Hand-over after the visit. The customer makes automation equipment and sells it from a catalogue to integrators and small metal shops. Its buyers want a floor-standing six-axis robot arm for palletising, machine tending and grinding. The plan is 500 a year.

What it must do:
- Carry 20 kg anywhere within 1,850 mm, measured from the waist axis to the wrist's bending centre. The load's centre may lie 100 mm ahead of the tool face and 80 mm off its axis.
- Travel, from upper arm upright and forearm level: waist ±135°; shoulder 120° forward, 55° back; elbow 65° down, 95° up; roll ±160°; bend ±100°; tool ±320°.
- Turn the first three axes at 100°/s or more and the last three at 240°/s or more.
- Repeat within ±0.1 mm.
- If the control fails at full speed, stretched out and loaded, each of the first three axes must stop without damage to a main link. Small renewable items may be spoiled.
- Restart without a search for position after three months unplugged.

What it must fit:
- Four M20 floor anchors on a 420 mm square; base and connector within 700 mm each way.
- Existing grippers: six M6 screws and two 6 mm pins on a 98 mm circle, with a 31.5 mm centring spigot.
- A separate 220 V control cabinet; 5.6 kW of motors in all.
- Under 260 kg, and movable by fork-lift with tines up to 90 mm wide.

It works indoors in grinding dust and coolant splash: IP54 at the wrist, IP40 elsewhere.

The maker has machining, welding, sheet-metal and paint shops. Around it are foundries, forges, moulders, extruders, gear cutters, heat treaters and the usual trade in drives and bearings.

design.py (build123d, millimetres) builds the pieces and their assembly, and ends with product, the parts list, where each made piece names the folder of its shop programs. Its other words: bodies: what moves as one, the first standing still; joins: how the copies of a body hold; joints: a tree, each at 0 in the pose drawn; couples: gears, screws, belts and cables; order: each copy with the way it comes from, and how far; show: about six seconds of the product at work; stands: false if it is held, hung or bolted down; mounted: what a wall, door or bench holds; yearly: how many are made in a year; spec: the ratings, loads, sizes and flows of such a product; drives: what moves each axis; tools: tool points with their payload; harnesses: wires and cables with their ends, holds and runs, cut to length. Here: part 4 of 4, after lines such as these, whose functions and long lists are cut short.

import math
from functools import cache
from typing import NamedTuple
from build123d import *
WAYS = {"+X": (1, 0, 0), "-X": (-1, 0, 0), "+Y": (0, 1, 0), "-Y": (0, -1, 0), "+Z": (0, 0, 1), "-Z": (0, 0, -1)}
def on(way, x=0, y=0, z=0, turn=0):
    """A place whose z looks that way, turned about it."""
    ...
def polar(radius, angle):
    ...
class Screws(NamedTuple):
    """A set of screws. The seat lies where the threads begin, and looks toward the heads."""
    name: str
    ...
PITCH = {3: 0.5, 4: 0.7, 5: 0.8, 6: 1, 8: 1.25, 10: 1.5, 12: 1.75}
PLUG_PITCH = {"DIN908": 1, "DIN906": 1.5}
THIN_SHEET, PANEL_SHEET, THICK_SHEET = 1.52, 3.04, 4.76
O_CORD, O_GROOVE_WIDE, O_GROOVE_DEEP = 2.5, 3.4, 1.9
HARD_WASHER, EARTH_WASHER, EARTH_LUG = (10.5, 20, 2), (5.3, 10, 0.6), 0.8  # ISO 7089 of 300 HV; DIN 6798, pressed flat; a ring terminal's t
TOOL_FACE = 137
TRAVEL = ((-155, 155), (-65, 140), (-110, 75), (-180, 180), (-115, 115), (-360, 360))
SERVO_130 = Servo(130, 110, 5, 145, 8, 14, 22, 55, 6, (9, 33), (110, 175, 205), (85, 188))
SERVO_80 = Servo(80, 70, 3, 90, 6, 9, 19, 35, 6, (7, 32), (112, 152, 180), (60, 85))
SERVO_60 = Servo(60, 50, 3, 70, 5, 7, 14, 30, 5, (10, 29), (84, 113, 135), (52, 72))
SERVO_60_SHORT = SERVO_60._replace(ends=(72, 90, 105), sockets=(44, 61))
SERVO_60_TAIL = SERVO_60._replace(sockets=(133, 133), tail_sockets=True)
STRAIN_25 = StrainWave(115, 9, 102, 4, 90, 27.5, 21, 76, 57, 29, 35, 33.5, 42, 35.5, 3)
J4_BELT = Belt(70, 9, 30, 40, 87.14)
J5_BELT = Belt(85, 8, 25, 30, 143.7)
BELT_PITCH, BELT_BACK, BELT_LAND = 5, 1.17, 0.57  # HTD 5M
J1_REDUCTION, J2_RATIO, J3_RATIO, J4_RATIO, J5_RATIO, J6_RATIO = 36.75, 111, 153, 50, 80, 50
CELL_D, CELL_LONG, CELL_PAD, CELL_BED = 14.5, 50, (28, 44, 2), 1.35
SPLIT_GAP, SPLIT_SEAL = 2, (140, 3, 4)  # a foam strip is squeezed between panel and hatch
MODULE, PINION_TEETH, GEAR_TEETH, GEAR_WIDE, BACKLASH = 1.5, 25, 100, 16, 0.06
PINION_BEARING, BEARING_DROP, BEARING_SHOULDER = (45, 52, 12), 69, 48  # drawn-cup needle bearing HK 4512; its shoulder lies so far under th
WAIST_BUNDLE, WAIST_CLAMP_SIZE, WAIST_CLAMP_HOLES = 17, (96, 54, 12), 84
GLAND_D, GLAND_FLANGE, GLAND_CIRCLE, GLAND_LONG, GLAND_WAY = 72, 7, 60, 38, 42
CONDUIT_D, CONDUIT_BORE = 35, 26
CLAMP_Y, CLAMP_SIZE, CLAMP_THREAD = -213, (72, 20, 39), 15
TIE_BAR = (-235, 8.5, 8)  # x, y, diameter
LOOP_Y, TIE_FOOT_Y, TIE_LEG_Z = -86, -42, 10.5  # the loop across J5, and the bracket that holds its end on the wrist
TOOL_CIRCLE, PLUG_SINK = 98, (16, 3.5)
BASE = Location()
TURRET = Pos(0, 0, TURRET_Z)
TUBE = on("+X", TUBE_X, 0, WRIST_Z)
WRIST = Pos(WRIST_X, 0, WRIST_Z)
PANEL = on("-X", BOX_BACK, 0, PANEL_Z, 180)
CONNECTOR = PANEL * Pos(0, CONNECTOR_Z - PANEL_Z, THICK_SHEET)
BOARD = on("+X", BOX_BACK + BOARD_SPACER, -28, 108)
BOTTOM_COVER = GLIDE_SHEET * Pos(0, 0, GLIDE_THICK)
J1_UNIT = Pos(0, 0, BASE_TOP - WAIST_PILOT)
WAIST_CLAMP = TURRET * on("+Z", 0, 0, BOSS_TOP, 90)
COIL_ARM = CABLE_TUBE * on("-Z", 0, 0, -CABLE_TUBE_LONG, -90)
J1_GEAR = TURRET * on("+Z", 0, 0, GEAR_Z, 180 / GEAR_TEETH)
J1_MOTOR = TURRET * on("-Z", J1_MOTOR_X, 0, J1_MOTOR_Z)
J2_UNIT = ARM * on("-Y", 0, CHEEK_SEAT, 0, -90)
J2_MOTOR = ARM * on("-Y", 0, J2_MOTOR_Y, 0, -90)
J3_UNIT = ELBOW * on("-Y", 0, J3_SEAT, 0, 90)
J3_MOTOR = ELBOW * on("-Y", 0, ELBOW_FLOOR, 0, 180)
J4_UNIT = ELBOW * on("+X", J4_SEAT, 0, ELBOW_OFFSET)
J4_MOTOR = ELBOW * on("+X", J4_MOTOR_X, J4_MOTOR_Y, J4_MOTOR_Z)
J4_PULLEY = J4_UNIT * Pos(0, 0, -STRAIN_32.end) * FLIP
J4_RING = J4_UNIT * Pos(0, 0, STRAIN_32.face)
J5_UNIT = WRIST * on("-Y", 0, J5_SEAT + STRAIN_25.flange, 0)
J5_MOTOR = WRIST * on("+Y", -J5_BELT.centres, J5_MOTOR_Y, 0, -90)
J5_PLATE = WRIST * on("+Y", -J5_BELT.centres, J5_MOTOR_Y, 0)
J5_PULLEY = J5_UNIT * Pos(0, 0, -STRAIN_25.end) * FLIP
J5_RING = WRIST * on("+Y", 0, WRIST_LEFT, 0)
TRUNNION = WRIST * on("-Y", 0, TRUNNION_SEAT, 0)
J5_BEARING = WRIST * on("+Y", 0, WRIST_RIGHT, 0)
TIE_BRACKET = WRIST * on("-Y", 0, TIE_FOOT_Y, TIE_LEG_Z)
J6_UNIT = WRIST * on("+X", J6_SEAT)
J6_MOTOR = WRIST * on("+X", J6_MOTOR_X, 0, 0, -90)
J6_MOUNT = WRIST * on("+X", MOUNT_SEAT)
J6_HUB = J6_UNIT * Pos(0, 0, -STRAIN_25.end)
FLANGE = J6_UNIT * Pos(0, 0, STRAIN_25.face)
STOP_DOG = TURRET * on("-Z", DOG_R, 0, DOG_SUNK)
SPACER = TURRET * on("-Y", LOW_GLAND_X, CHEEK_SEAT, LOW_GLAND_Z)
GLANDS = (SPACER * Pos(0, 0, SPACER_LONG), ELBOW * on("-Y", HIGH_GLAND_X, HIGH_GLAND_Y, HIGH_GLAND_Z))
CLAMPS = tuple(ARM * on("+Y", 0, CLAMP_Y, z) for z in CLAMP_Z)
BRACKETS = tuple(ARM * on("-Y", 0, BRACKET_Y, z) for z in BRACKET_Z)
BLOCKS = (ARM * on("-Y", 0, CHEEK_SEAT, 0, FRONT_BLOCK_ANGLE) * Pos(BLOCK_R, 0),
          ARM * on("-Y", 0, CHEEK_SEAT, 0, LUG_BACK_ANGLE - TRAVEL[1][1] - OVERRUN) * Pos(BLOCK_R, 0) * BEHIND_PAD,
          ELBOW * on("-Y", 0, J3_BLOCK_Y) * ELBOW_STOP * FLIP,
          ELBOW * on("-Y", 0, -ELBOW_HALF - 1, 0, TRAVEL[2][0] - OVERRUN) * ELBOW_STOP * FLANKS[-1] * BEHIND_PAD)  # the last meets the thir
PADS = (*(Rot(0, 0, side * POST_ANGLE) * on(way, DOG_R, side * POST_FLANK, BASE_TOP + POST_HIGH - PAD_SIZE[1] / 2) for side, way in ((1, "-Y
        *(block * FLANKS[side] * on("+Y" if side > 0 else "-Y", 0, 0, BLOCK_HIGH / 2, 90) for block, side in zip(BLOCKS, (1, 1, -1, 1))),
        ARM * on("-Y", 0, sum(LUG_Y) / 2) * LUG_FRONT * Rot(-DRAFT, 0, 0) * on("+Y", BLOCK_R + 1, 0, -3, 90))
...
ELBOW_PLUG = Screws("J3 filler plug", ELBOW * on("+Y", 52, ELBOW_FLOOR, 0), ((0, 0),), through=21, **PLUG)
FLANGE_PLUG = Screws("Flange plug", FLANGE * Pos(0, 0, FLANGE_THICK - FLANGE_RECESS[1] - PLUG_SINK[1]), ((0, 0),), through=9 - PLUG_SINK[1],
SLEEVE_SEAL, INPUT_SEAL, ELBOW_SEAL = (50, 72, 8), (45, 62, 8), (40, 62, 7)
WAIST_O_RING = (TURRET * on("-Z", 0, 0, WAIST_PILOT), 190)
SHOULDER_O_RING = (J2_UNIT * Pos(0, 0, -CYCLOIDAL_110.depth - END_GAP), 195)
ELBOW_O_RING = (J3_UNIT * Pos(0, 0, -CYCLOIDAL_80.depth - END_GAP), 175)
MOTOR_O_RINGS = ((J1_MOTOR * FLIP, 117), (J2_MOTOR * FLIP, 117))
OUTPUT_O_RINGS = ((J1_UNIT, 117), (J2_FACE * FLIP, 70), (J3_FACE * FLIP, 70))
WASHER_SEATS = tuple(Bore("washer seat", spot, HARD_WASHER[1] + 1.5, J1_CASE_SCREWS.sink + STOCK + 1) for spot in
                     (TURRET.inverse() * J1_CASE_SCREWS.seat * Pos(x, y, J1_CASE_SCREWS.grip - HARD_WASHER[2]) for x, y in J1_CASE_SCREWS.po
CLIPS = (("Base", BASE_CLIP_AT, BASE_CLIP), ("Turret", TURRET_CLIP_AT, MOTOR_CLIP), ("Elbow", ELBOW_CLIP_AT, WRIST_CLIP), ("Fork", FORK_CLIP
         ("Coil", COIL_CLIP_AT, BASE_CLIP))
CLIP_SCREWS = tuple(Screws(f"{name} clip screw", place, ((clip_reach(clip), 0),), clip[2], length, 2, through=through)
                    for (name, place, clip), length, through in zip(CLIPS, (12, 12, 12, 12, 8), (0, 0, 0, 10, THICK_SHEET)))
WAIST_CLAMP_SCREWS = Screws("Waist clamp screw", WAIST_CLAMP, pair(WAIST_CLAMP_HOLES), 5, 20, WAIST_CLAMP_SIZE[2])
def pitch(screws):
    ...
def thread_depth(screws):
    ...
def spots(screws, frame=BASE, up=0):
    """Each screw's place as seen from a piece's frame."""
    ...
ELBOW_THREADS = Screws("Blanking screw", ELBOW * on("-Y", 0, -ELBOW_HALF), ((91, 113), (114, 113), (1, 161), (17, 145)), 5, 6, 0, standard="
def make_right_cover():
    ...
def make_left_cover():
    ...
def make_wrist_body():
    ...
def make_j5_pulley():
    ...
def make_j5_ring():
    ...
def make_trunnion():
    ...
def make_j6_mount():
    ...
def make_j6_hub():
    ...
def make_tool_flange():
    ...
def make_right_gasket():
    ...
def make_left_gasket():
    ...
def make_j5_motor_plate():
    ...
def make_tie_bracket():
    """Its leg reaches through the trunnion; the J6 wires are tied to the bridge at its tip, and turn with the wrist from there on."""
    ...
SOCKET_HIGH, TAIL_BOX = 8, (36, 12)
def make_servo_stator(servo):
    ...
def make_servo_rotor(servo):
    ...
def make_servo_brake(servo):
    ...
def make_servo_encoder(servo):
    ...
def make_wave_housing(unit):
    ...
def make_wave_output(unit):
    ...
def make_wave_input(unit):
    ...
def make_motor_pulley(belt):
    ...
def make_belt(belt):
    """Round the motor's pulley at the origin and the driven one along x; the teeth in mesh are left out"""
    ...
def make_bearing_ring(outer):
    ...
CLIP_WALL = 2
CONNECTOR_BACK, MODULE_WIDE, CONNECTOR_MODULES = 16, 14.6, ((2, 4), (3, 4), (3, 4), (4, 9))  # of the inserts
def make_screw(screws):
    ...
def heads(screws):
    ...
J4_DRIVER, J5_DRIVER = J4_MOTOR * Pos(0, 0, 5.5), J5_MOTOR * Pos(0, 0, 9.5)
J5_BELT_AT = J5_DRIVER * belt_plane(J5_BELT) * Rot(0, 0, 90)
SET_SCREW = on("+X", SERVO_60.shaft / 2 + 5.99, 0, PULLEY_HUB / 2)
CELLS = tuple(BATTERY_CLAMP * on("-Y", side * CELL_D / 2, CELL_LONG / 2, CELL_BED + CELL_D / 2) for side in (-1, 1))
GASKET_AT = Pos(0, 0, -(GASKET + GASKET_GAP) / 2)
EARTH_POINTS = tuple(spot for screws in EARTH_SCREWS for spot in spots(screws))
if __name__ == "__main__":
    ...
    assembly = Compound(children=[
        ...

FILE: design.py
        *[place * make_screw(J4_PULLEY_SCREWS) for place in heads(J4_PULLEY_SCREWS)],  # J4 pulley screw
        *[place * make_screw(J4_MOTOR_SCREWS) for place in heads(J4_MOTOR_SCREWS)],  # J4 motor screw
        *[place * make_screw(J4_BRACKET_SCREWS) for place in heads(J4_BRACKET_SCREWS)],  # J4 bracket screw
        *[place * make_screw(LINER_SCREWS) for place in heads(LINER_SCREWS)],  # J4 sleeve screw
        *[place * make_screw(TUBE_SCREWS) for place in heads(TUBE_SCREWS)],  # Forearm screw
        *[place * make_screw(FORK_SCREWS) for place in heads(FORK_SCREWS)],  # Fork screw

        J5_UNIT * make_wave_housing(STRAIN_25),  # J5 reducer case-1
        J5_UNIT * make_wave_output(STRAIN_25),  # J5 reducer output-1
        J5_UNIT * make_wave_input(STRAIN_25),  # J5 reducer input-1
        J5_MOTOR * make_servo_stator(SERVO_60_TAIL),  # J5 motor stator-1
        J5_MOTOR * make_servo_rotor(SERVO_60_TAIL),  # J5 motor rotor-1
        J5_MOTOR * make_servo_brake(SERVO_60_TAIL),  # J5 motor brake-1
        J5_MOTOR * make_servo_encoder(SERVO_60_TAIL),  # J5 motor encoder-1
        J5_PLATE * make_j5_motor_plate(),  # J5 motor plate-1
        J5_DRIVER * make_motor_pulley(J5_BELT),  # J5 motor pulley-1
        J5_BELT_AT * make_belt(J5_BELT),  # J5 belt-1
        J5_PULLEY * make_j5_pulley(),  # J5 pulley-1
        J5_RING * make_j5_ring(),  # J5 ring-1
        WRIST * make_wrist_body(),  # Wrist body-1
        TIE_BRACKET * make_tie_bracket(),  # Tie bracket-1
        *[place * make_screw(TIE_SCREWS) for place in heads(TIE_SCREWS)],  # Tie bracket screw
        *[place * make_screw(WRIST_MARK_SCREWS) for place in heads(WRIST_MARK_SCREWS)],  # Wrist mark screw
        TRUNNION * make_trunnion(),  # Trunnion-1
        J5_BEARING * make_bearing_ring(False),  # J5 bearing inner ring-1
        J5_BEARING * make_bearing_ring(True),  # J5 bearing outer ring-1
        RIGHT_COVER * GASKET_AT * make_right_gasket(),  # Right gasket-1
        LEFT_COVER * GASKET_AT * make_left_gasket(),  # Left gasket-1
        RIGHT_COVER * make_right_cover(),  # Right cover-1
        LEFT_COVER * make_left_cover(),  # Left cover-1
        *[place * make_screw(J5_CASE_SCREWS) for place in heads(J5_CASE_SCREWS)],  # J5 case screw
        *[place * make_screw(J5_OUTPUT_SCREWS) for place in heads(J5_OUTPUT_SCREWS)],  # J5 output screw
        *[place * make_screw(J5_RING_SCREWS) for place in heads(J5_RING_SCREWS)],  # J5 ring screw
        *[place * make_screw(J5_PULLEY_SCREWS) for place in heads(J5_PULLEY_SCREWS)],  # J5 pulley screw
        *[place * make_screw(J5_MOTOR_SCREWS) for place in heads(J5_MOTOR_SCREWS)],  # J5 motor screw
        *[place * make_screw(J5_PLATE_SCREWS) for place in heads(J5_PLATE_SCREWS)],  # J5 plate screw
        *[place * make_screw(TRUNNION_SCREWS) for place in heads(TRUNNION_SCREWS)],  # Trunnion screw
        *[place * make_screw(RIGHT_COVER_SCREWS) for place in heads(RIGHT_COVER_SCREWS)],  # Right cover screw
        *[place * make_screw(LEFT_COVER_SCREWS) for place in heads(LEFT_COVER_SCREWS)],  # Left cover screw

        J6_UNIT * make_wave_housing(STRAIN_25),  # J6 reducer case-1
        J6_UNIT * make_wave_output(STRAIN_25),  # J6 reducer output-1
        J6_UNIT * make_wave_input(STRAIN_25),  # J6 reducer input-1
        J6_MOTOR * make_servo_stator(SERVO_60_SHORT),  # J6 motor stator-1
        J6_MOTOR * make_servo_rotor(SERVO_60_SHORT),  # J6 motor rotor-1
        J6_MOTOR * make_servo_brake(SERVO_60_SHORT),  # J6 motor brake-1
        J6_MOTOR * make_servo_encoder(SERVO_60_SHORT),  # J6 motor encoder-1
        J6_MOUNT * make_j6_mount(),  # J6 mount-1
        J6_HUB * make_j6_hub(),  # J6 hub-1
        FLANGE * make_tool_flange(),  # Tool flange-1
        *[place * make_screw(J6_CASE_SCREWS) for place in heads(J6_CASE_SCREWS)],  # J6 case screw
        *[place * make_screw(J6_HUB_SCREWS) for place in heads(J6_HUB_SCREWS)],  # J6 hub screw
        *[place * make_screw(J6_MOTOR_SCREWS) for place in heads(J6_MOTOR_SCREWS)],  # J6 motor screw
        *[place * make_screw(FLANGE_SCREWS) for place in heads(FLANGE_SCREWS)],  # Flange screw
        *[place * make_screw(FLANGE_PLUG) for place in heads(FLANGE_PLUG)],  # Flange plug
    ])


# The list of pieces

RED, BLACK, GREY = "#e01818 paint", "#1e1e20 paint", "#6c727a paint"
AXES = range(1, 7)
# The aluminium castings that carry load are solution treated and aged to T6 at the foundry
CAST_AL, BAR_AL, SHEET, STEEL, GEAR_STEEL = "aluminium A356", "aluminium 6061-T6", "steel DC01", "steel C45", "case-hardening steel 16MnCr5"
MADE = {
    "Base": ("cast iron", BLACK), "Bottom cover": ("aluminium 5052-H32", BLACK), "Connector panel": ("mild steel S235", "zinc steel"),
    "Battery hatch": ("mild steel S235", "zinc steel"), "Battery clamp": (SHEET, BLACK),
    "Battery board": ("FR4", "green"), "J1 sleeve": (STEEL, "blackened steel"), "Centre gear": (GEAR_STEEL, "steel"), "J1 pinion": (GEAR_STEEL, "steel"),
    "Turret": (CAST_AL, RED), "Gland spacer": (BAR_AL, BLACK), "Stop post": ("mild steel S235", "blackened steel"), "Stop dog": (STEEL, "blackened steel"),
    "Stop block": (STEEL, RED), "Stop pad": ("TPU", "#9a6a24 rubber"),
    "Upper arm": (CAST_AL, RED), "Arm bracket": (SHEET, GREY),
    "Elbow housing": (CAST_AL, RED), "Elbow side cover": ("aluminium 5052-H32", RED), "J3 motor cap": (CAST_AL, BLACK), "Elbow rear cover": (SHEET, BLACK), "Zero mark": (SHEET, "blackened steel"),
    "J4 bracket": ("mild steel S235", "zinc steel"), "J4 pulley": (BAR_AL, "aluminium"), "J4 ring": (BAR_AL, BLACK), "J4 sleeve": ("acetal (POM)", "white plastic"),
    "Forearm tube": (CAST_AL, RED), "Fork": (CAST_AL, RED), "Right cover": (CAST_AL, BLACK), "Left cover": (CAST_AL, BLACK),
    "Right gasket": ("rubber NBR", "black rubber"), "Left gasket": ("rubber NBR", "black rubber"),
    "J5 motor plate": ("mild steel S235", "zinc steel"), "J5 pulley": (BAR_AL, "aluminium"), "J5 ring": (BAR_AL, "aluminium"), "Trunnion": (STEEL, "blackened steel"),
    "Wrist body": (CAST_AL, RED), "J6 mount": (BAR_AL, BLACK), "J6 hub": (STEEL, "blackened steel"), "Tool flange": (STEEL, "blackened steel"),
    "J2 screw plate": (STEEL, "zinc steel"), "J3 screw plate": (STEEL, "zinc steel"), "Glide sheet": ("acetal (POM)", "white plastic"), "Tie bracket": (SHEET, BLACK),
    "J1 cable tube": ("acetal (POM)", "white plastic"), "Coil arm": ("mild steel S235", "zinc steel"), "J2 stop block": (STEEL, RED)}


def xyz(place, x=0, y=0, z=0):
    return [round(v, 3) for v in (place * Pos(x, y, z)).position]


def toward(place, x=0, y=0, z=1):
    return [round(b - a, 3) for a, b in zip(xyz(place), xyz(place, x, y, z))]


def threads(frame, *sets):
    return [{"male": False, "d": screws.d, "pitch": pitch(screws), "from": xyz(spot), "to": xyz(spot, z=-thread_depth(screws))}
            for screws in sets for spot in spots(screws, frame)]


def bought(name, finish, material, grams, tapped=()):
    return {"bought": name, "finish": finish, "material": material, "grams": grams, **({"threads": tapped} if tapped else {})}


def servo_pieces(axis, rating, grams, tapped=()):
    name = f"AC servo motor 220 V {rating} with 24 V brake and absolute encoder"
    return {f"J{axis} motor {part}": bought(name, "steel" if part == "rotor" else BLACK, "steel", round(grams * share), tapped if part == "rotor" else ())
            for part, share in (("stator", 0.55), ("rotor", 0.22), ("brake", 0.18), ("encoder", 0.05))}


def reducer_pieces(axis, name, finish, grams, output_threads, input_threads=(), case_threads=()):
    return {f"J{axis} reducer {part}": bought(name, finish if part == "case" else "steel", "steel", mass, tapped)
            for part, mass, tapped in zip(("case", "output", "input"), grams, (case_threads, output_threads, input_threads))}


def screw_piece(screws):
    if screws.standard not in PLUG_PITCH:
        return {"bought": f"{screws.standard} M{screws.d}x{screws.length}", "finish": "zinc steel" if screws in BRIGHT_SCREWS else "blackened steel"}
    kind = {"DIN908": "screw plug DIN 908", "DIN906": "taper screw plug DIN 906"}[screws.standard]
    return bought(f"{kind} M{screws.d}x{pitch(screws)}", "zinc steel", "steel", 8, [{"male": True, "d": screws.d, "pitch": pitch(screws), "from": [0, 0, 0], "to": [0, 0, -screws.length]}])


def copies(*items):
    """Copy names: all of a set of screws, the first of a piece, or the one that is named."""
    names = []
    for item in items:
        if isinstance(item, Screws):
            names += [f"{item.name}-{k + 1}" for k in range(len(item.points))]
        else:
            names.append(item if item[0] == "@" or item.rpartition("-")[2].isdigit() else f"{item}-1")
    return names


def several(name, count):
    return [f"{name}-{k + 1}" for k in range(count)]


def motor_case(axis):
    return [f"J{axis} motor {part}" for part in ("stator", "brake", "encoder")]


def motor(axis):
    return [*motor_case(axis), f"J{axis} motor rotor"]


def reducer(axis):
    return [f"J{axis} reducer {part}" for part in ("case", "output", "input")]


STOP_BLOCKS = (*several("J2 stop block", 2), *several("Stop block", 2))
NEEDLE_BEARING = ("Pinion bearing cup", "Pinion bearing needles")
LINKS = {
    "base": ["Base", "Bottom cover", "Connector panel", "Base connector", "Battery board", *several("Board spacer", 4), "Cell-1", "Cell-2",
             "Battery clamp", "Base clip", "Stop post", "Stop pad-1", "Stop pad-2", "J1 sleeve", "J1 reducer output", "Sump O-ring", "Battery hatch", "Cell pad",
             BOTTOM_SCREWS, PANEL_SCREWS, BATTERY_HATCH_SCREWS, CONNECTOR_SCREWS, BOARD_SCREWS, BATTERY_SCREWS, EARTH_SCREWS[0],
             "Earth washer-1", "Glide sheet", "Panel seal", *several("Post dowel", 2),
             CLIP_SCREWS[0], POST_SCREWS, *PAD_SCREWS[:2], J1_OUTPUT_SCREWS, DRAIN_PLUG],
    "turret": ["Turret", "J1 reducer case", "J2 reducer case", *motor_case(1), *motor_case(2), "Stop dog", *STOP_BLOCKS[:2], "Stop pad-3", "Stop pad-4",
               "Sleeve seal", "Input seal-1", "Input seal-2", "J1 O-ring", "J2 O-ring", "Motor O-ring-1", "Motor O-ring-2", "Turret clip", "Gland spacer", "Conduit gland-1",
               J1_CASE_SCREWS, J1_MOTOR_SCREWS, DOG_SCREWS, *BLOCK_SCREWS[:2], *PAD_SCREWS[2:4], WAIST_PLUGS, CHEEK_PLUG, CLIP_SCREWS[1], SPACER_SCREWS, GLAND_SCREWS[0],
               J2_CASE_SCREWS, J2_MOTOR_SCREWS, *several("J1 case washer", len(WASHER_SEATS)), "Waist clamp", WAIST_CLAMP_SCREWS, *HEEL_SCREWS, *NEEDLE_BEARING,
               "J1 cable tube", "Coil arm", "Coil clip", COIL_ARM_SCREWS, CLIP_SCREWS[4]],

    "upper arm": ["Upper arm", "J2 reducer output", "J3 reducer output", "Output O-ring-1", "Output O-ring-2",
                  *several("J2 screw plate", 3), *several("J3 screw plate", 3), STOP_BLOCKS[2], "Stop pad-5", "Stop pad-7", "Arm bracket-1", "Arm bracket-2",
                  "Conduit clamp-1", "Conduit clamp-2", J2_INNER_SCREWS, J2_OUTER_SCREWS, J3_INNER_SCREWS, J3_OUTER_SCREWS, *ARM_PLUGS, BLOCK_SCREWS[2],
                  PAD_SCREWS[4], PAD_SCREWS[6], *BRACKET_SCREWS, *CLAMP_SCREWS],
    "elbow": ["Elbow housing", "Elbow side cover", "J3 motor cap", "Elbow rear cover", "J3 reducer case", "J4 reducer case", *motor_case(3), *motor_case(4), "J3 O-ring", "J3 seal",
              "J4 bracket", "J4 belt", "Elbow clip", "Conduit gland-2", J3_CASE_SCREWS, J3_MOTOR_SCREWS, ELBOW_PLUG, SIDE_SCREWS, *CAP_SCREWS, HATCH_SCREWS, CLIP_SCREWS[2],
              GLAND_SCREWS[1], J4_CASE_SCREWS, J4_MOTOR_SCREWS, J4_BRACKET_SCREWS, "Zero mark-1", MARK_SCREWS[0],
              ELBOW_THREADS, STOP_BLOCKS[3], "Stop pad-6", BLOCK_SCREWS[3], PAD_SCREWS[5], EARTH_SCREWS[1], "Earth washer-2", "Earth washer-3",
              *several("Guide dowel", 2), *several("J4 bracket washer", 2)],
    "forearm": ["J4 reducer output", "J4 ring", "J4 sleeve", "Forearm tube", "Fork", "J5 reducer case", *motor_case(5), "J5 motor plate", "J5 belt", "Trunnion",
                "J5 bearing inner ring", "Right gasket", "Left gasket", "Right cover", "Left cover", J4_OUTPUT_SCREWS, LINER_SCREWS, TUBE_SCREWS, FORK_SCREWS,
                J5_CASE_SCREWS, J5_MOTOR_SCREWS, J5_PLATE_SCREWS, TRUNNION_SCREWS, RIGHT_COVER_SCREWS, LEFT_COVER_SCREWS, "Zero mark-2", MARK_SCREWS[1],
                *several("Forearm dowel", 2), "Fork clip", CLIP_SCREWS[3]],
    "wrist": ["Wrist body", "J5 reducer output", "J5 ring", "J5 bearing outer ring", "J6 mount", "J6 reducer case", *motor_case(6),
              J5_OUTPUT_SCREWS, J5_RING_SCREWS, J6_CASE_SCREWS, J6_MOTOR_SCREWS, "Tie bracket", TIE_SCREWS, "Zero mark-3", WRIST_MARK_SCREWS],
    "flange": ["Tool flange", "J6 reducer output", FLANGE_SCREWS, FLANGE_PLUG],
    "J1 input": ["J1 reducer input", "Centre gear", GEAR_SCREWS],
    "J1 rotor": ["J1 motor rotor", "J1 pinion", "Seal washer-1", PINION_SCREW],
    "J2 rotor": ["J2 motor rotor", "J2 reducer input", "Seal washer-2", J2_GEAR_SCREW],
    "J3 rotor": ["J3 motor rotor", "J3 reducer input", "Seal washer-3", J3_GEAR_SCREW],
    "J4 input": ["J4 reducer input", "J4 pulley", J4_PULLEY_SCREWS],
    "J4 rotor": ["J4 motor rotor", "J4 motor pulley", "Pulley set screw-1"],
    "J5 input": ["J5 reducer input", "J5 pulley", J5_PULLEY_SCREWS],
    "J5 rotor": ["J5 motor rotor", "J5 motor pulley", "Pulley set screw-2"],
    "J6 rotor": ["J6 motor rotor", "J6 hub", "J6 reducer input", J6_HUB_SCREWS]}

BRIGHT_SCREWS = (J2_INNER_SCREWS, J2_OUTER_SCREWS, J3_INNER_SCREWS, J3_OUTER_SCREWS, *BRACKET_SCREWS, *CLAMP_SCREWS, *GLAND_SCREWS, *PAD_SCREWS, *EARTH_SCREWS, ELBOW_THREADS)
SET_THREAD = [{"male": False, "d": 4, "pitch": PITCH[4], "from": xyz(SET_SCREW, z=1), "to": xyz(SET_SCREW, z=-6)}]
WAVE = "hollow strain wave reducer size {}, {}:1, with crossed roller bearing"
PIECES = {
    **{name: {"folder": name.lower().replace(" ", "_"), "material": material, "finish": finish} for name, (material, finish) in MADE.items()},
    **servo_pieces(1, "1.2 kW 5.7 N m", 9000, threads(J1_MOTOR, PINION_SCREW)),
    **servo_pieces(2, "2.4 kW 11.5 N m, to hold at least 12 N m unpowered,", 11500, threads(J2_MOTOR, J2_GEAR_SCREW)),
    **servo_pieces(3, "1 kW 4 N m", 4300, threads(J3_MOTOR, J3_GEAR_SCREW)),
    **servo_pieces(4, "400 W 1.27 N m, 3000 rpm rated, 6000 at most,", 1900),
    **servo_pieces(5, "400 W 1.27 N m, 3000 rpm rated, 6000 at most,", 1900),
    **servo_pieces(6, "200 W 0.64 N m", 1400),
    **reducer_pieces(1, "hollow cycloidal reducer 266 x 62, 980 N m, 36.75:1, with main bearings", "steel", (8500, 10000, 1000), *(threads(J1_UNIT, screws) for screws in (J1_OUTPUT_SCREWS, GEAR_SCREWS, J1_CASE_SCREWS))),
    **reducer_pieces(2, "cycloidal reducer size 110E, 111:1, with main bearings and input gear", "blackened steel", (6000, 10900, 500), threads(J2_UNIT, J2_INNER_SCREWS, J2_OUTER_SCREWS)),
    **reducer_pieces(3, "cycloidal reducer size 80E, 153:1, with main bearings and input gear", "blackened steel", (4700, 8050, 350), threads(J3_UNIT, J3_INNER_SCREWS, J3_OUTER_SCREWS)),
    **reducer_pieces(4, WAVE.format(32, J4_RATIO), "steel", (3060, 900, 400), threads(J4_UNIT, J4_OUTPUT_SCREWS), threads(J4_UNIT, J4_PULLEY_SCREWS)),
    **reducer_pieces(5, WAVE.format(25, J5_RATIO), "steel", (1450, 430, 200), threads(J5_UNIT, J5_OUTPUT_SCREWS), threads(J5_UNIT, J5_PULLEY_SCREWS)),
    **reducer_pieces(6, WAVE.format(25, J6_RATIO), "steel", (1450, 430, 200), threads(J6_UNIT, FLANGE_SCREWS), threads(J6_UNIT, J6_HUB_SCREWS)),
    **{f"J{axis} motor pulley": bought(f"timing pulley HTD 5M {belt.driver} teeth, bore 14 with keyway", "aluminium", "aluminium", 2 * belt.driver, SET_THREAD)
       for axis, belt in ((4, J4_BELT), (5, J5_BELT))},
    **{f"J{axis} belt": bought(f"timing belt HTD {belt.teeth * BELT_PITCH}-5M-{belt.width}", "black rubber", "rubber", 13) for axis, belt in ((4, J4_BELT), (5, J5_BELT))},
    **{f"J5 bearing {part} ring": bought("sealed ball bearing 61812-2RS 60 x 78 x 10", "steel", "steel", 52) for part in ("inner", "outer")},
    **{name: bought("drawn-cup needle bearing HK4512 {} x {} x {}".format(*PINION_BEARING), "steel", "steel", 17) for name in NEEDLE_BEARING},
    **{name: bought("radial shaft seal {} x {} x {} NBR".format(*size), "black rubber", "rubber NBR", 28)
       for name, size in (("Sleeve seal", SLEEVE_SEAL), ("Input seal", INPUT_SEAL), ("J3 seal", ELBOW_SEAL))},
    **{f"{name} O-ring": {"bought": f"ORING {seal[1]}x{O_CORD}"}
       for name, seal in (("J2", SHOULDER_O_RING), ("J3", ELBOW_O_RING), ("Motor", MOTOR_O_RINGS[0]), ("Sump", OUTPUT_O_RINGS[0]), ("Output", OUTPUT_O_RINGS[1]))},
    "J1 O-ring": bought(f"O-ring ISO 3601, bore {WAIST_O_RING[1]}, cord {O_CORD}, NBR", "black rubber", "rubber NBR", 4),
    **{f"{name} clip": bought(f"rubber-lined P-clip {clip[0]} x {clip[1]}", "zinc steel", "steel", clip[0]) for name, _, clip in CLIPS},
    "J1 case washer": {"bought": "ISO7089 M10", "finish": "blackened steel"},
    "Earth washer": bought("serrated lock washer DIN 6798 A for M5", "zinc steel", "steel", 0.3),
    "Post dowel": bought("hardened dowel pin ISO 8734 10 x 20", "steel", "steel", 12),
    "J4 bracket washer": {"bought": "ISO7089 M6", "finish": "zinc steel"},
    "Guide dowel": {"bought": "ISO2338 6x14"},
    "Forearm dowel": {"bought": "ISO2338 6x16"},
    "Panel seal": bought("self-adhesive EPDM foam strip {} x {} x {}".format(*SPLIT_SEAL), "black foam", "foam", 0.3),
    "Waist clamp": bought("split cable entry plate with strain-relief rubber insert, IP54", "black plastic", "PA6", 60),
    "Conduit gland": bought("flanged gland for corrugated conduit 35 mm, with strain-relief insert for the cables", "black plastic", "PA6", 65),
    "Conduit clamp": bought("clamp block for corrugated conduit 35 mm", "black plastic", "PA6", 60, threads(CLAMPS[0] * Pos(0, 0, CLAMP_THREAD - CLAMP_SIZE[2]), CLAMP_SCREWS[0]._replace(through=CLAMP_THREAD))),
    "Base connector": bought("heavy-duty connector, size 16B bulkhead housing with flange gasket and modules of 8 pins 16 A, twice 12 pins 10 A 250 V and 36 signal pins", GREY, "aluminium", 330),
    "Cell": bought("lithium thionyl chloride cell ER14505 3.6 V with leads, shrink-sleeved over both ends, not rechargeable", "#6a3fa0 plastic", "steel", 19),
    "Seal washer": bought("copper sealing ring DIN 7603 A 6 x 10 x 1", "copper", "copper", 0.4),
    "Cell pad": bought("self-adhesive EPDM foam pad 28 x 44 x 2", "black foam", "foam", 0.4),
    "Board spacer": bought("spacer sleeve 3.2 x 6 x 5", "white plastic", "PA6", 0.2),
    "Pulley set screw": {"bought": "ISO4026 M4x6"},
    **{item.name: screw_piece(item) for link in LINKS.values() for item in link if isinstance(item, Screws)}}


# Order of assembly

def put(place, travel, *items):
    """These come in along the place's z, from its far side if the travel is negative."""
    return {"put": copies(*items), "from": toward(place, z=math.copysign(1, travel)), "travel": abs(travel)}


def screw(*sets):
    return [put(screws.seat, screws.length + screws.sink + 2, screws) for screws in sets]


def group(name, first, *steps):
    return {"group": name, "steps": [{"put": copies(*first)}, *steps]}


def pad(k):
    return [put(PADS[k], 15, f"Stop pad-{k + 1}"), *screw(PAD_SCREWS[k])]


def stop_block(k):
    return [group(f"block {k + 1}", [STOP_BLOCKS[k]], *pad(k + 2)), put(BLOCKS[k], 60, f"@block {k + 1}"), *screw(BLOCK_SCREWS[k], *HEEL_SCREWS[k:k + 1])]


def geared_motor(axis, place, gear, gear_screw, screws):
    return [group(f"J{axis} motor", motor(axis), put(place, 60, gear), put(place, 20, f"Seal washer-{axis}"), *screw(gear_screw)), put(place, -240, f"@J{axis} motor"), *screw(screws)]


def belt_motor(axis, place, mount, screws):
    return group(f"J{axis} motor", motor(axis), put(place, 40, mount), *screw(screws), put(place, 40, f"J{axis} motor pulley"), put(place * SET_SCREW, 10, f"Pulley set screw-{axis - 3}"))


# The belts are endless: each is slipped over its pulleys with the motor slid in, then tensioned in the slots
ORDER = [
    {"put": ["Base-1"]}, put(BASE, -280, "J1 sleeve"), *screw(DRAIN_PLUG),
    group("post", ["Stop post"], *pad(0), *pad(1)), put(BASE, 30, *several("Post dowel", 2)), put(BASE, 60, "@post"), *screw(POST_SCREWS),
    group("J1 reducer", reducer(1), put(BASE, 30, "Centre gear"), *screw(GEAR_SCREWS)),
    group("turret", ["Turret"], put(BASE, -70, "Sleeve seal"), put(BASE, 80, *NEEDLE_BEARING), put(BASE, 70, "Input seal-1"), put(J2_MOTOR, -40, "Input seal-2"), put(BASE, -20, "J1 O-ring"),
          put(BASE, -60, "@J1 reducer"), put(BASE, 20, *several("J1 case washer", len(WASHER_SEATS))), *screw(J1_CASE_SCREWS, WAIST_PLUGS),
          put(STOP_DOG, 70, "Stop dog"), *screw(DOG_SCREWS),
          put(SPACER, 40, "Gland spacer"), *screw(SPACER_SCREWS), put(SPACER, 40, "Conduit gland-1"), *screw(GLAND_SCREWS[0]),
          put(TURRET_CLIP_AT, 40, "Turret clip"), *screw(CLIP_SCREWS[1], CHEEK_PLUG)),
    put(BASE, 130, "Sump O-ring"), put(BASE, 140, "@turret"), *screw(J1_OUTPUT_SCREWS), put(BASE, -100, "Base clip"), *screw(CLIP_SCREWS[0]),
    put(BASE, 420, "J1 cable tube"), put(BASE, 70, "Waist clamp"), *screw(WAIST_CLAMP_SCREWS),
    group("coil arm", ["Coil arm"], put(BASE, 30, "Coil clip"), *screw(CLIP_SCREWS[4])), put(COIL_ARM, 90, "@coil arm"), *screw(COIL_ARM_SCREWS),
    put(BASE, 30, "Motor O-ring-1"), *geared_motor(1, J1_MOTOR, "J1 pinion", PINION_SCREW, J1_MOTOR_SCREWS),
    put(J2_UNIT, 60, "J2 O-ring"), put(J2_UNIT, 60, *reducer(2)[:2]), *screw(J2_CASE_SCREWS),
    put(J2_MOTOR, -30, "Motor O-ring-2"), *geared_motor(2, J2_MOTOR, "J2 reducer input", J2_GEAR_SCREW, J2_MOTOR_SCREWS), *stop_block(0), *stop_block(1),
    group("upper arm", ["Upper arm"], *pad(6), *stop_block(2),
          {"put": ["Conduit clamp-1"], "path": [[0, 0, -60], [0, -100, 0]]}, {"put": ["Conduit clamp-2"], "path": [[0, 2.5, 0], [0, 0, 55], [0, -100, 0]]}, *screw(*CLAMP_SCREWS),
          put(BRACKETS[0], 20, "Arm bracket-1", "Arm bracket-2"), *screw(*BRACKET_SCREWS, *ARM_PLUGS), put(J2_UNIT, -50, "Output O-ring-1", "Output O-ring-2")),
    put(J2_UNIT, 120, "@upper arm"), put(J2_UNIT, 100, *several("J2 screw plate", 3)), *screw(J2_INNER_SCREWS, J2_OUTER_SCREWS),
    belt_motor(4, J4_MOTOR, "J4 bracket", J4_MOTOR_SCREWS),
    group("J4 reducer", reducer(4), put(J4_PULLEY, 20, "J4 pulley"), *screw(J4_PULLEY_SCREWS)),
    group("elbow", ["Elbow housing"], put(J3_MOTOR, -160, "J3 seal"), put(J3_UNIT, 80, "J3 O-ring"), put(J3_UNIT, 80, *reducer(3)[:2]), *screw(J3_CASE_SCREWS, ELBOW_PLUG),
          put(ELBOW_CLIP_AT, 130, "Elbow clip"), put(ELBOW_CLIP_AT, 140, "Earth washer-2", "Earth washer-3"), *screw(CLIP_SCREWS[2], EARTH_SCREWS[1]),
          put(J4_UNIT, 80, "@J4 reducer"), *screw(J4_CASE_SCREWS),
          put(GUIDE_DOWELS.seat, 150, *several("Guide dowel", 2)), {"put": ["@J4 motor"], "path": [[0, GUIDE_PROUD + 1, 0], [-80, 0, 0], [0, -GUIDE_PROUD, 0], [-140, 0, 0]]},
          put(J4_BRACKET_SCREWS.seat, 140, *several("J4 bracket washer", 2)), *screw(J4_BRACKET_SCREWS), {"put": ["J4 belt-1"], "in_place": "wound"},
          *geared_motor(3, J3_MOTOR, "J3 reducer input", J3_GEAR_SCREW, J3_MOTOR_SCREWS), put(GLANDS[1], 40, "Conduit gland-2"), *screw(GLAND_SCREWS[1], ELBOW_THREADS),
          *stop_block(3)),
    put(J3_UNIT, -100, "@elbow"), put(J3_UNIT, 100, *several("J3 screw plate", 3)), *screw(J3_INNER_SCREWS, J3_OUTER_SCREWS),
    put(TUBE, 60, "J4 ring"), *screw(J4_OUTPUT_SCREWS), put(TUBE, 140, "J4 sleeve"), *screw(LINER_SCREWS),
    put(ZERO_MARKS[0], 20, "Zero mark-1", "Zero mark-2"), *screw(*MARK_SCREWS),
    put(TUBE, 30, "Forearm dowel-1"), put(TUBE, 30, "Forearm tube"), *screw(TUBE_SCREWS), put(TUBE, 30, "Forearm dowel-2"), put(TUBE, 30, "Fork"),
    *({"put": [name], "path": [[-FORK_SCREWS.length - 1, 0, 0], toward(FORK_SCREWS.seat, *point, 0)]} for name, point in zip(copies(FORK_SCREWS), FORK_SCREWS.points)),
    group("wrist", ["Wrist body"], put(J5_RING, 30, "J5 ring"), *screw(J5_RING_SCREWS), put(BASE, 20, "Zero mark-3"), *screw(WRIST_MARK_SCREWS)),
    put(TUBE, 170, "@wrist"), put(J5_UNIT, -90, *reducer(5)), *screw(J5_CASE_SCREWS), put(J5_UNIT, 190, J5_OUTPUT_SCREWS),
    put(TRUNNION, 60, "Tie bracket", "Fork clip"), *screw(TIE_SCREWS, CLIP_SCREWS[3]),
    put(TRUNNION, 50, "J5 bearing inner ring", "J5 bearing outer ring"), put(TRUNNION, 50, "Trunnion"), *screw(TRUNNION_SCREWS),
    put(J5_PULLEY, 30, "J5 pulley"), *screw(J5_PULLEY_SCREWS),
    belt_motor(5, J5_MOTOR, "J5 motor plate", J5_MOTOR_SCREWS), put(J5_MOTOR, 180, "@J5 motor"), *screw(J5_PLATE_SCREWS), {"put": ["J5 belt-1"], "in_place": "wound"},
    group("J6 motor", motor(6), put(TUBE, 60, "J6 mount"), *screw(J6_MOTOR_SCREWS)), put(TUBE, 150, "@J6 motor"),
    group("J6 reducer", reducer(6), put(TUBE, -30, "J6 hub"), *screw(J6_HUB_SCREWS)), put(TUBE, 60, "@J6 reducer"), *screw(J6_CASE_SCREWS),
    put(TUBE, 60, "Tool flange"), *screw(FLANGE_SCREWS, FLANGE_PLUG),
    put(PANEL, 60, "Earth washer-1"), *screw(EARTH_SCREWS[0]),
    group("panel", ["Connector panel"], put(PANEL, 40, "Base connector"), *screw(CONNECTOR_SCREWS), put(BASE, 20, "Panel seal")), put(PANEL, 60, "@panel"), *screw(PANEL_SCREWS),
    group("hatch", ["Battery hatch"], put(BOARD, 20, *several("Board spacer", 4)), put(BOARD, 20, "Battery board"), *screw(BOARD_SCREWS),
          put(BOARD, 30, "Cell pad"), put(BOARD, 30, "Cell-1"), put(BOARD, 30, "Cell-2"), put(BOARD, 30, "Battery clamp"), *screw(BATTERY_SCREWS)),
    put(PANEL, 60, "@hatch"), *screw(BATTERY_HATCH_SCREWS),
    put(RIGHT_COVER, 20, "Right gasket"), put(RIGHT_COVER, 30, "Right cover"), *screw(RIGHT_COVER_SCREWS),
    put(LEFT_COVER, 20, "Left gasket"), put(LEFT_COVER, 30, "Left cover"), *screw(LEFT_COVER_SCREWS),
    put(SIDE_COVER, 80, "Elbow side cover"), *screw(SIDE_SCREWS), put(MOTOR_CAP, 80, "J3 motor cap"), *screw(*CAP_SCREWS),
    put(HATCH, 30, "Elbow rear cover"), *screw(HATCH_SCREWS),
    put(BOTTOM_COVER, 30, "Glide sheet"), put(BOTTOM_COVER, 30, "Bottom cover"), *screw(BOTTOM_SCREWS)]


# Wiring. Every rail but the battery's comes from the control cabinet through the base connector:
#   220 V three-phase from six servo drives, 5.5, 9.5, 4.4, 2.6, 2.6 and 1.5 A (three times that at peak): the wires U, V and W of each motor;
#   24 V, 0.3 to 0.9 A, from six brake relays, which the stop button drops together with the drives: the brake pair of each motor;
#   5 V, 0.1 A, from each drive: its screened encoder cable, beside the data pair;
#   3.6 V, 0.06 mA for each encoder, from the battery board: the battery pair of each encoder cable.
# The drives and the cabinet's fuses guard these; a diode for each cell and a resistor guard the battery.
# The connector frame's two earth terminals bond the base and the elbow with 2.5 mm2; fork and wrist are earthed from the elbow, past the plug pair, within 0.06 ohm.
# The motors' PE wires earth the turret. Outside the housings, and in the upper arm, every wire lies in an insulating sleeve or conduit.
# Phases and brakes are single fine-stranded wires, which slide on each other where the joints bend and twist them.
# Each encoder cable has three twisted pairs; its screen has a way of its own in every plug, from the encoder's case to the drive

POWER_WIRES = (("1 mm2", 5.5, 0.9), ("2.5 mm2", 9.5, 0.9), ("0.75 mm2", 4.4, 0.5), ("AWG22", 2.6, 0.3), ("AWG22", 2.6, 0.3), ("AWG22", 1.5, 0.3))  # size, motor and brake amps
ARM_CABLE, WRIST_CABLE = ("6x0.14", 4), ("6x0.08", 3.2)  # the encoder cables' cores and diameters
MOTORS = ((J1_MOTOR, SERVO_130), (J2_MOTOR, SERVO_130), (J3_MOTOR, SERVO_80), (J4_MOTOR, SERVO_60), (J5_MOTOR, SERVO_60_TAIL), (J6_MOTOR, SERVO_60_SHORT))
KINDS = ("power", "encoder")
POWER_CORES = (("U", "red"), ("V", "white"), ("W", "black"), ("PE", "green-yellow"), ("BRAKE+", "brown"), ("BRAKE-", "blue"))
ENCODER_CORES = (("5V", "red", 0.1), ("0V", "black", 0.1), ("D+", "blue", 0.01), ("D-", "violet", 0.01), ("BAT+", "orange", 0.001), ("BAT-", "grey", 0.001),
                 ("SCREEN", "clear", 0))


def net(axis, name):
    return name if name in ("PE", "BAT+", "BAT-") else f"J{axis}_{name}"


def motor_end(axis, k):
    """All of these plugs are latched or screwed."""
    place, servo = MOTORS[axis - 1]
    plugs = ("M17 6", "M12 8") if servo.frame > 80 else ("Micro-Fit 2x3", "JST PA 7")
    socket = on("-Y", 0, -servo.frame / 2 - SOCKET_HIGH, -servo.sockets[k])
    if servo.tail_sockets:
        socket = on("-Z", (k - 0.5) * TAIL_BOX[0] / 2, -(servo.frame + TAIL_BOX[1]) / 2, -servo.sockets[k])
    return {"on": f"J{axis} motor {'encoder' if servo.sockets[k] > servo.ends[0] else 'stator'}-1", "by": plugs[k], "keyed": "length and axis label",
            "at": xyz(place * socket), "out": toward(place * socket), "row": toward(place, 1, 0, 0)}


def earth_end(name, spot, out):
    return {"on": name, "by": "ring M5", "at": xyz(spot, z=EARTH_WASHER[2]), "out": out, "row": toward(spot)}


def power_pin(axis, pin):
    """Phases and earth of the two large motors take the 16 A module, and their brake pairs go to the signal module."""
    return 6 * axis + pin - 10 if axis > 2 else 4 * axis + pin - 4 if pin < 5 else 2 * axis + pin + 50


def signal_source(axis, pin):
    """Supply, data and screen come from the signal module, and the battery pair from the board."""
    return f"base.{28 + 4 * axis + pin}" if pin < 5 else f"battery.{2 * axis + pin - 6}" if pin < 7 else f"base.{60 + axis}"


def row_pin(cores, row, pin):
    return len(cores) * (row - 1) + pin


def power_wires(axis, forearm=False):
    """From the base to the motor; those of the wrist's motors part at the elbow, which earths them."""
    phase, amps, brake = POWER_WIRES[axis - 1]
    wires = []
    for pin, (name, colour) in enumerate(POWER_CORES, 1):
        size, load = ("AWG22", brake) if "BRAKE" in name else (phase, 0 if name == "PE" else amps)
        start, between, end = f"base.{power_pin(axis, pin)}", f"wrist power.{row_pin(POWER_CORES, axis - 4, pin)}", f"power {axis}.{pin}"
        if axis > 4 and name == "PE":
            if not forearm:
                continue
            start, size = "wrist earth.1", "0.75 mm2"
        elif axis > 4:
            start, end = (between, end) if forearm else (start, between)
        wires.append([net(axis, name), start, end, f"{size} PTFE 600 V flex {colour}", load])
    return wires


def encoder_cable(axis, cable, start, end):
    """Start and end are a plug's name and the row that this axis has in it."""
    return {"kind": f"{cable[0]} screened robot cable, FEP", "d": cable[1], "from": start[0], "to": end[0],
            "cores": [[net(axis, name), *(str(row_pin(ENCODER_CORES, row, pin)) for _, row in (start, end)), colour, amps] for pin, (name, colour, amps) in enumerate(ENCODER_CORES, 1)]}


def motor_ends(*axes):
    return {f"{kind} {axis}": motor_end(axis, k) for axis in axes for k, kind in enumerate(KINDS)}

def wrist_ends(other, side):
    """The plug pairs behind the elbow's rear cover, where the forearm's harness parts and the J4 belt passes."""
    return {f"wrist {kind}": {"body": "elbow", "by": plug, "mates": f"{other}.wrist {kind}", "at": [x, -36, 1256], "out": [0, -0.6 * side, 0.8 * side], "row": [0, 0.8, 0.6],
                              "fitted_in_place": True}
            for kind, plug, x in zip(KINDS, ("Micro-Fit 2x6", "Micro-Fit 2x7"), (266, 250))}


def clipped(name, place, clip):
    return {"by": f"{name} clip-1", "at": xyz(place, z=clip[0] / 2 + CLIP_WALL), "along": toward(place, 0, 1, 0)}


def in_conduit(*via):
    return {"via": list(via), "cover": f"conduit {CONDUIT_BORE}"}


def in_braid(*via):
    return {"via": list(via), "cover": "braid"}


def in_sleeve(*via):
    return {"via": list(via), "cover": "sleeve"}


J1_COIL = [xyz(BASE, *polar(100 - 2 * k, 45 * k - 90), 30) for k in range(15)]
J5_SPIRAL = [xyz(WRIST * on("-Y", 0, LOOP_Y), *polar(39 - 1.5 * k, 45 * k - 90)) for k in range(12)]

# Clips, clamps and glands stay slack until the harnesses are in, though the order screws them home earlier
HARNESSES = [{
    "name": "Arm", "after": "@panel",
    "ends": {"base": {"on": "Connector panel-1", "drawn": "Base connector-1", "by": "heavy-duty 70", "at": xyz(CONNECTOR, z=-CONNECTOR_BACK), "out": [1, 0, 0]},
             "battery": {"board": "Battery board-1", "ref": "J3"},
             "earth": earth_end("Earth screw-1", EARTH_POINTS[0], [0, 1, 0]), "elbow earth": earth_end("Elbow earth screw-1", EARTH_POINTS[1], [0, 0, 1]),
             "jackets": {"by": "strip", "at": [-175, 0, 56], "along": [1, 0, 0]},
             **motor_ends(1, 2, 3, 4), **wrist_ends("Forearm", 1)},
    "holds": {"fan": {"at": [-215, 0, 56], "along": [1, 0, 0]},
              "base clip": clipped(*CLIPS[0]),
              "coil clip": clipped(*CLIPS[4]),
              "waist": {"by": "Waist clamp-1", "at": xyz(WAIST_CLAMP, z=WAIST_CLAMP_SIZE[2] / 2), "along": [0, 0, 1]},
              "turret clip": clipped(*CLIPS[1]),
              **{f"gland {k + 1}": {"by": f"Conduit gland-{k + 1}", "at": xyz(place, z=GLAND_LONG / 2), "along": toward(place)} for k, place in enumerate(GLANDS)},
              **{f"clamp {k + 1}": {"by": f"Conduit clamp-{k + 1}", "at": xyz(place, z=CLAMP_SIZE[2] / 2), "along": [0, 0, 1]} for k, place in enumerate(CLAMPS)}},
    "runs": [["base", 51, "fan", 40, "jackets", 83, "base clip"],
             in_braid("base clip", 1250, *J1_COIL, "coil clip", 300, [42, -52, 80], [25, -12, 88], [0, 0, 130], "waist"),  # a coil of two turns winds and unwinds between the clips
             ["battery", 190, [-215, -20, 110], [-205, 25, 108], [-240, 30, 88], [-240, 8, 68], "fan"],  # slack to draw the hatch out
             ["earth", 60, "fan"],
             in_sleeve("waist", 230, "turret clip"),
             in_sleeve("turret clip", 340, [60, 90, 400], [-40, 170, 403], "power 1"), ["turret clip", 375, [60, 80, 440], [-50, 160, 500], "encoder 1"],
             in_sleeve("turret clip", 190, [45, 50, 410], "power 2"), ["turret clip", 255, [60, 140, 400], "encoder 2"],
             in_sleeve("waist", 195, [6, -25, 300], [12, -80, 308], "gland 1"),
             in_conduit("gland 1", 700, [8, -235, 288], [20, -245, 225], [85, -225, 185], [165, -215, 198], [222, -222, 270], [243, -222, 371], [243, -203, 455], "clamp 1",
                        418, "clamp 2", 410, [201, -212, 1096], [194, -222, 1168], [206, -222, 1224], [234, -205, 1265], "gland 2"),
             ["gland 2", 86, "wrist power"], ["gland 2", 94, "wrist encoder"], ["gland 2", 180, "elbow earth"],
             in_braid("gland 2", 235, [255, -40, 1270], [228, 10, 1200], "power 3"), ["gland 2", 255, [250, -40, 1270], [226, 35, 1195], "encoder 3"],
             in_braid("gland 2", 245, [268, -45, 1270], [270, 0, 1215], [295, 30, 1200], "power 4"), ["gland 2", 250, [262, -45, 1270], [250, 10, 1215], [275, 32, 1200], "encoder 4"]],
    "wires": [["PE", "base.69", "earth.1", "2.5 mm2 green-yellow"], ["PE", "base.70", "elbow earth.1", "2.5 mm2 PTFE flex green-yellow"],
              *(wire for axis in AXES for wire in power_wires(axis)),
              *([net(axis, name), signal_source(axis, pin), f"jackets.{row_pin(ENCODER_CORES, axis, pin)}", f"AWG26 {colour}", amps]
                for axis in AXES for pin, (name, colour, amps) in enumerate(ENCODER_CORES, 1))],
    "cables": [encoder_cable(axis, ARM_CABLE, ("jackets", axis), ("wrist encoder", axis - 4) if axis > 4 else (f"encoder {axis}", 1)) for axis in AXES]}, {
    "name": "Forearm", "after": "@panel",
    "ends": {**wrist_ends("Arm", -1), **motor_ends(5, 6), "wrist earth": earth_end("Elbow earth screw-2", EARTH_POINTS[2], [0, 0, 1])},
    "holds": {"elbow clip": clipped(*CLIPS[2]), "fork": {"tie": "Fork-1", "at": xyz(WRIST, TIE_BAR[0]), "along": [1, 0, 0]},
              "fork clip": clipped(*CLIPS[3]), "wrist": {"tie": "Tie bracket-1", "at": xyz(WRIST, 0, LOOP_Y, TIE_LEG_Z + THIN_SHEET + LOOP_CLIP[0] / 2), "along": [1, 0, 0]}},
    "runs": [["wrist power", 90, "elbow clip"], ["wrist encoder", 100, "elbow clip"], ["wrist earth", 80, "elbow clip"],
             in_braid("elbow clip", 660, [420, 0, 1200], [700, 0, 1200], "fork", 145, "fork clip",
                      450, *J5_SPIRAL, "wrist"),  # a spiral round the J5 axis winds and unwinds between clip and tie
             ["fork", 110, "power 5"], ["fork", 140, "encoder 5"], in_braid("wrist", 62, "power 6"), in_braid("wrist", 60, "encoder 6")],
    "wires": [wire for axis in (5, 6) for wire in power_wires(axis, forearm=True)],
    "cables": [encoder_cable(axis, WRIST_CABLE, ("wrist encoder", axis - 4), (f"encoder {axis}", 1)) for axis in (5, 6)]},
    *({"name": f"Cell {k}", "after": "Battery clamp screw-1",
       "ends": {"cell": {"on": f"Cell-{k}", "by": "lead", "at": xyz(place, 0, CELL_D / 2, CELL_LONG - 4), "out": [1, 0, 0]}, "board": {"board": "Battery board-1", "ref": f"J{k}", "keyed": "label; the two inputs are alike"}},
       "runs": [["cell", 40, "board"]],
       "wires": [[f"CELL{k}", "cell.1", "board.1", "AWG26 red", 0.001], ["BAT-", "cell.2", "board.2", "AWG26 black", 0.001]]} for k, place in enumerate(CELLS, 1))]


def hinge(name, carrier, body, place, way, travel=None):
    return {"name": name, "type": "hinge", "on": carrier, "moves": body, "at": xyz(place), "axis": list(WAYS[way]), **({"range": list(travel)} if travel else {})}


def gearing(axis, follower, ratio):
    return {"follows": f"J{axis} {follower}", "drive": f"J{axis}", "ratio": ratio, "between": [f"J{axis} reducer input-1", f"J{axis} reducer output-1"], "unit": True}


# N m rated and peak, degrees a second: motor torque x ratio x efficiency (0.8 at J1, 0.85 at J2 and J3, 0.7 at J4 to J6), or the reducer's limit if lower
# J5 holds 20 kg with its centre up to 150 mm off the tool face within its rating; at top speed its motor turns 4800 rpm
RATINGS = ((670, 2010, 122), (1078, 2690, 163), (520, 1560, 136), (59, 177, 273), (63, 137, 300), (22, 66, 375))

product = {
    "name": "Six-axis industrial robot, 20 kg, 1850 mm",
    "yearly": 500,
    "pieces": PIECES,
    "bodies": {name: copies(*link) for name, link in LINKS.items()},
    "joins": [["J1 sleeve-1", "Base-1", "press"], ["Sleeve seal-1", "Turret-1", "press"], ["Input seal-1", "Turret-1", "press"], ["Input seal-2", "Turret-1", "press"],
              ["J3 seal-1", "Elbow housing-1", "press"], ["Pinion bearing cup-1", "Turret-1", "press"],
              ["J5 bearing outer ring-1", "Wrist body-1", "glue"], ["J5 bearing inner ring-1", "Trunnion-1", "glue"],  # retaining compound of medium strength
              ["Cell pad-1", "Battery hatch-1", "glue"], ["Panel seal-1", "Connector panel-1", "glue"],
              ["Post dowel-1", "Base-1", "press"], ["Post dowel-2", "Base-1", "press"], ["Guide dowel-1", "Elbow housing-1", "press"], ["Guide dowel-2", "Elbow housing-1", "press"],
              ["Forearm dowel-1", "J4 ring-1", "press"], ["Forearm dowel-2", "Forearm tube-1", "press"]],
    # The ranges are the controller's; padded stops lie just beyond both ends of J1, J2 and J3
    "joints": [hinge("J1", "base", "turret", TURRET, "+Z", TRAVEL[0]),
               hinge("J2", "turret", "upper arm", J2_UNIT, "+Y", TRAVEL[1]),
               hinge("J3", "upper arm", "elbow", J3_UNIT, "+Y", TRAVEL[2]),
               hinge("J4", "elbow", "forearm", J4_RING, "+X", TRAVEL[3]),
               hinge("J5", "forearm", "wrist", WRIST, "+Y", TRAVEL[4]),
               hinge("J6", "wrist", "flange", FLANGE, "+X", TRAVEL[5]),
               *(hinge(name, carrier, name, place, way) for name, carrier, place, way in (
                   ("J1 input", "turret", J1_GEAR, "+Z"), ("J1 rotor", "turret", J1_MOTOR, "+Z"), ("J2 rotor", "turret", J2_MOTOR, "+Y"),
                   ("J3 rotor", "elbow", J3_MOTOR, "+Y"), ("J4 input", "elbow", J4_UNIT, "+X"), ("J4 rotor", "elbow", J4_MOTOR, "+X"),
                   ("J5 input", "forearm", J5_UNIT, "+Y"), ("J5 rotor", "forearm", J5_MOTOR, "+Y"), ("J6 rotor", "wrist", J6_MOTOR, "+X")))],
    "couples": [gearing(1, "input", -J1_REDUCTION),
                {"follows": "J1 rotor", "drive": "J1 input", "ratio": -GEAR_TEETH / PINION_TEETH, "between": ["J1 pinion-1", "Centre gear-1"]},
                gearing(2, "rotor", J2_RATIO), gearing(3, "rotor", -J3_RATIO), gearing(4, "input", -J4_RATIO), gearing(5, "input", -J5_RATIO), gearing(6, "rotor", -J6_RATIO),
                *({"follows": f"J{axis} rotor", "drive": f"J{axis} input", "between": [f"J{axis} motor pulley-1", f"J{axis} pulley-1"], "belt": f"J{axis} belt-1"} for axis in (4, 5))],
    "drives": [{"joint": f"J{axis}", "by": [f"J{axis} motor stator-1", f"J{axis} motor rotor-1"], "rated": rated, "peak": peak, "speed": speed, "brake": True}
               for axis, (rated, peak, speed) in zip(AXES, RATINGS)],
    "tools": [{"on": "Tool flange-1", "at": xyz(WRIST, TOOL_FACE), "payload_kg": 20}],
    "harnesses": HARNESSES,
    "order": ORDER,
    "show": [{"move": {"J1": -60, "J2": 45, "J3": -10, "J4": 0, "J5": 55, "J6": -60}, "seconds": 1.4},
             {"move": {"J2": 5, "J3": -15, "J5": 100}, "seconds": 0.8},
             {"move": {"J1": 100, "J2": 20, "J3": -35, "J4": 90, "J5": -40, "J6": 300}, "seconds": 2},
             {"move": {"J2": 40, "J3": -45, "J5": -20}, "seconds": 0.7},
             {"move": {"J1": 0, "J2": 0, "J3": 0, "J4": 0, "J5": 0, "J6": 0}, "seconds": 1.5}],
    "stands": False,
    "mounted": ["Base-1"],
    "spec": {"grams": 230000, "volts": 220, "watts": 5600, "mates": [["Tool flange-1", f"PCD {TOOL_CIRCLE}"]]}}
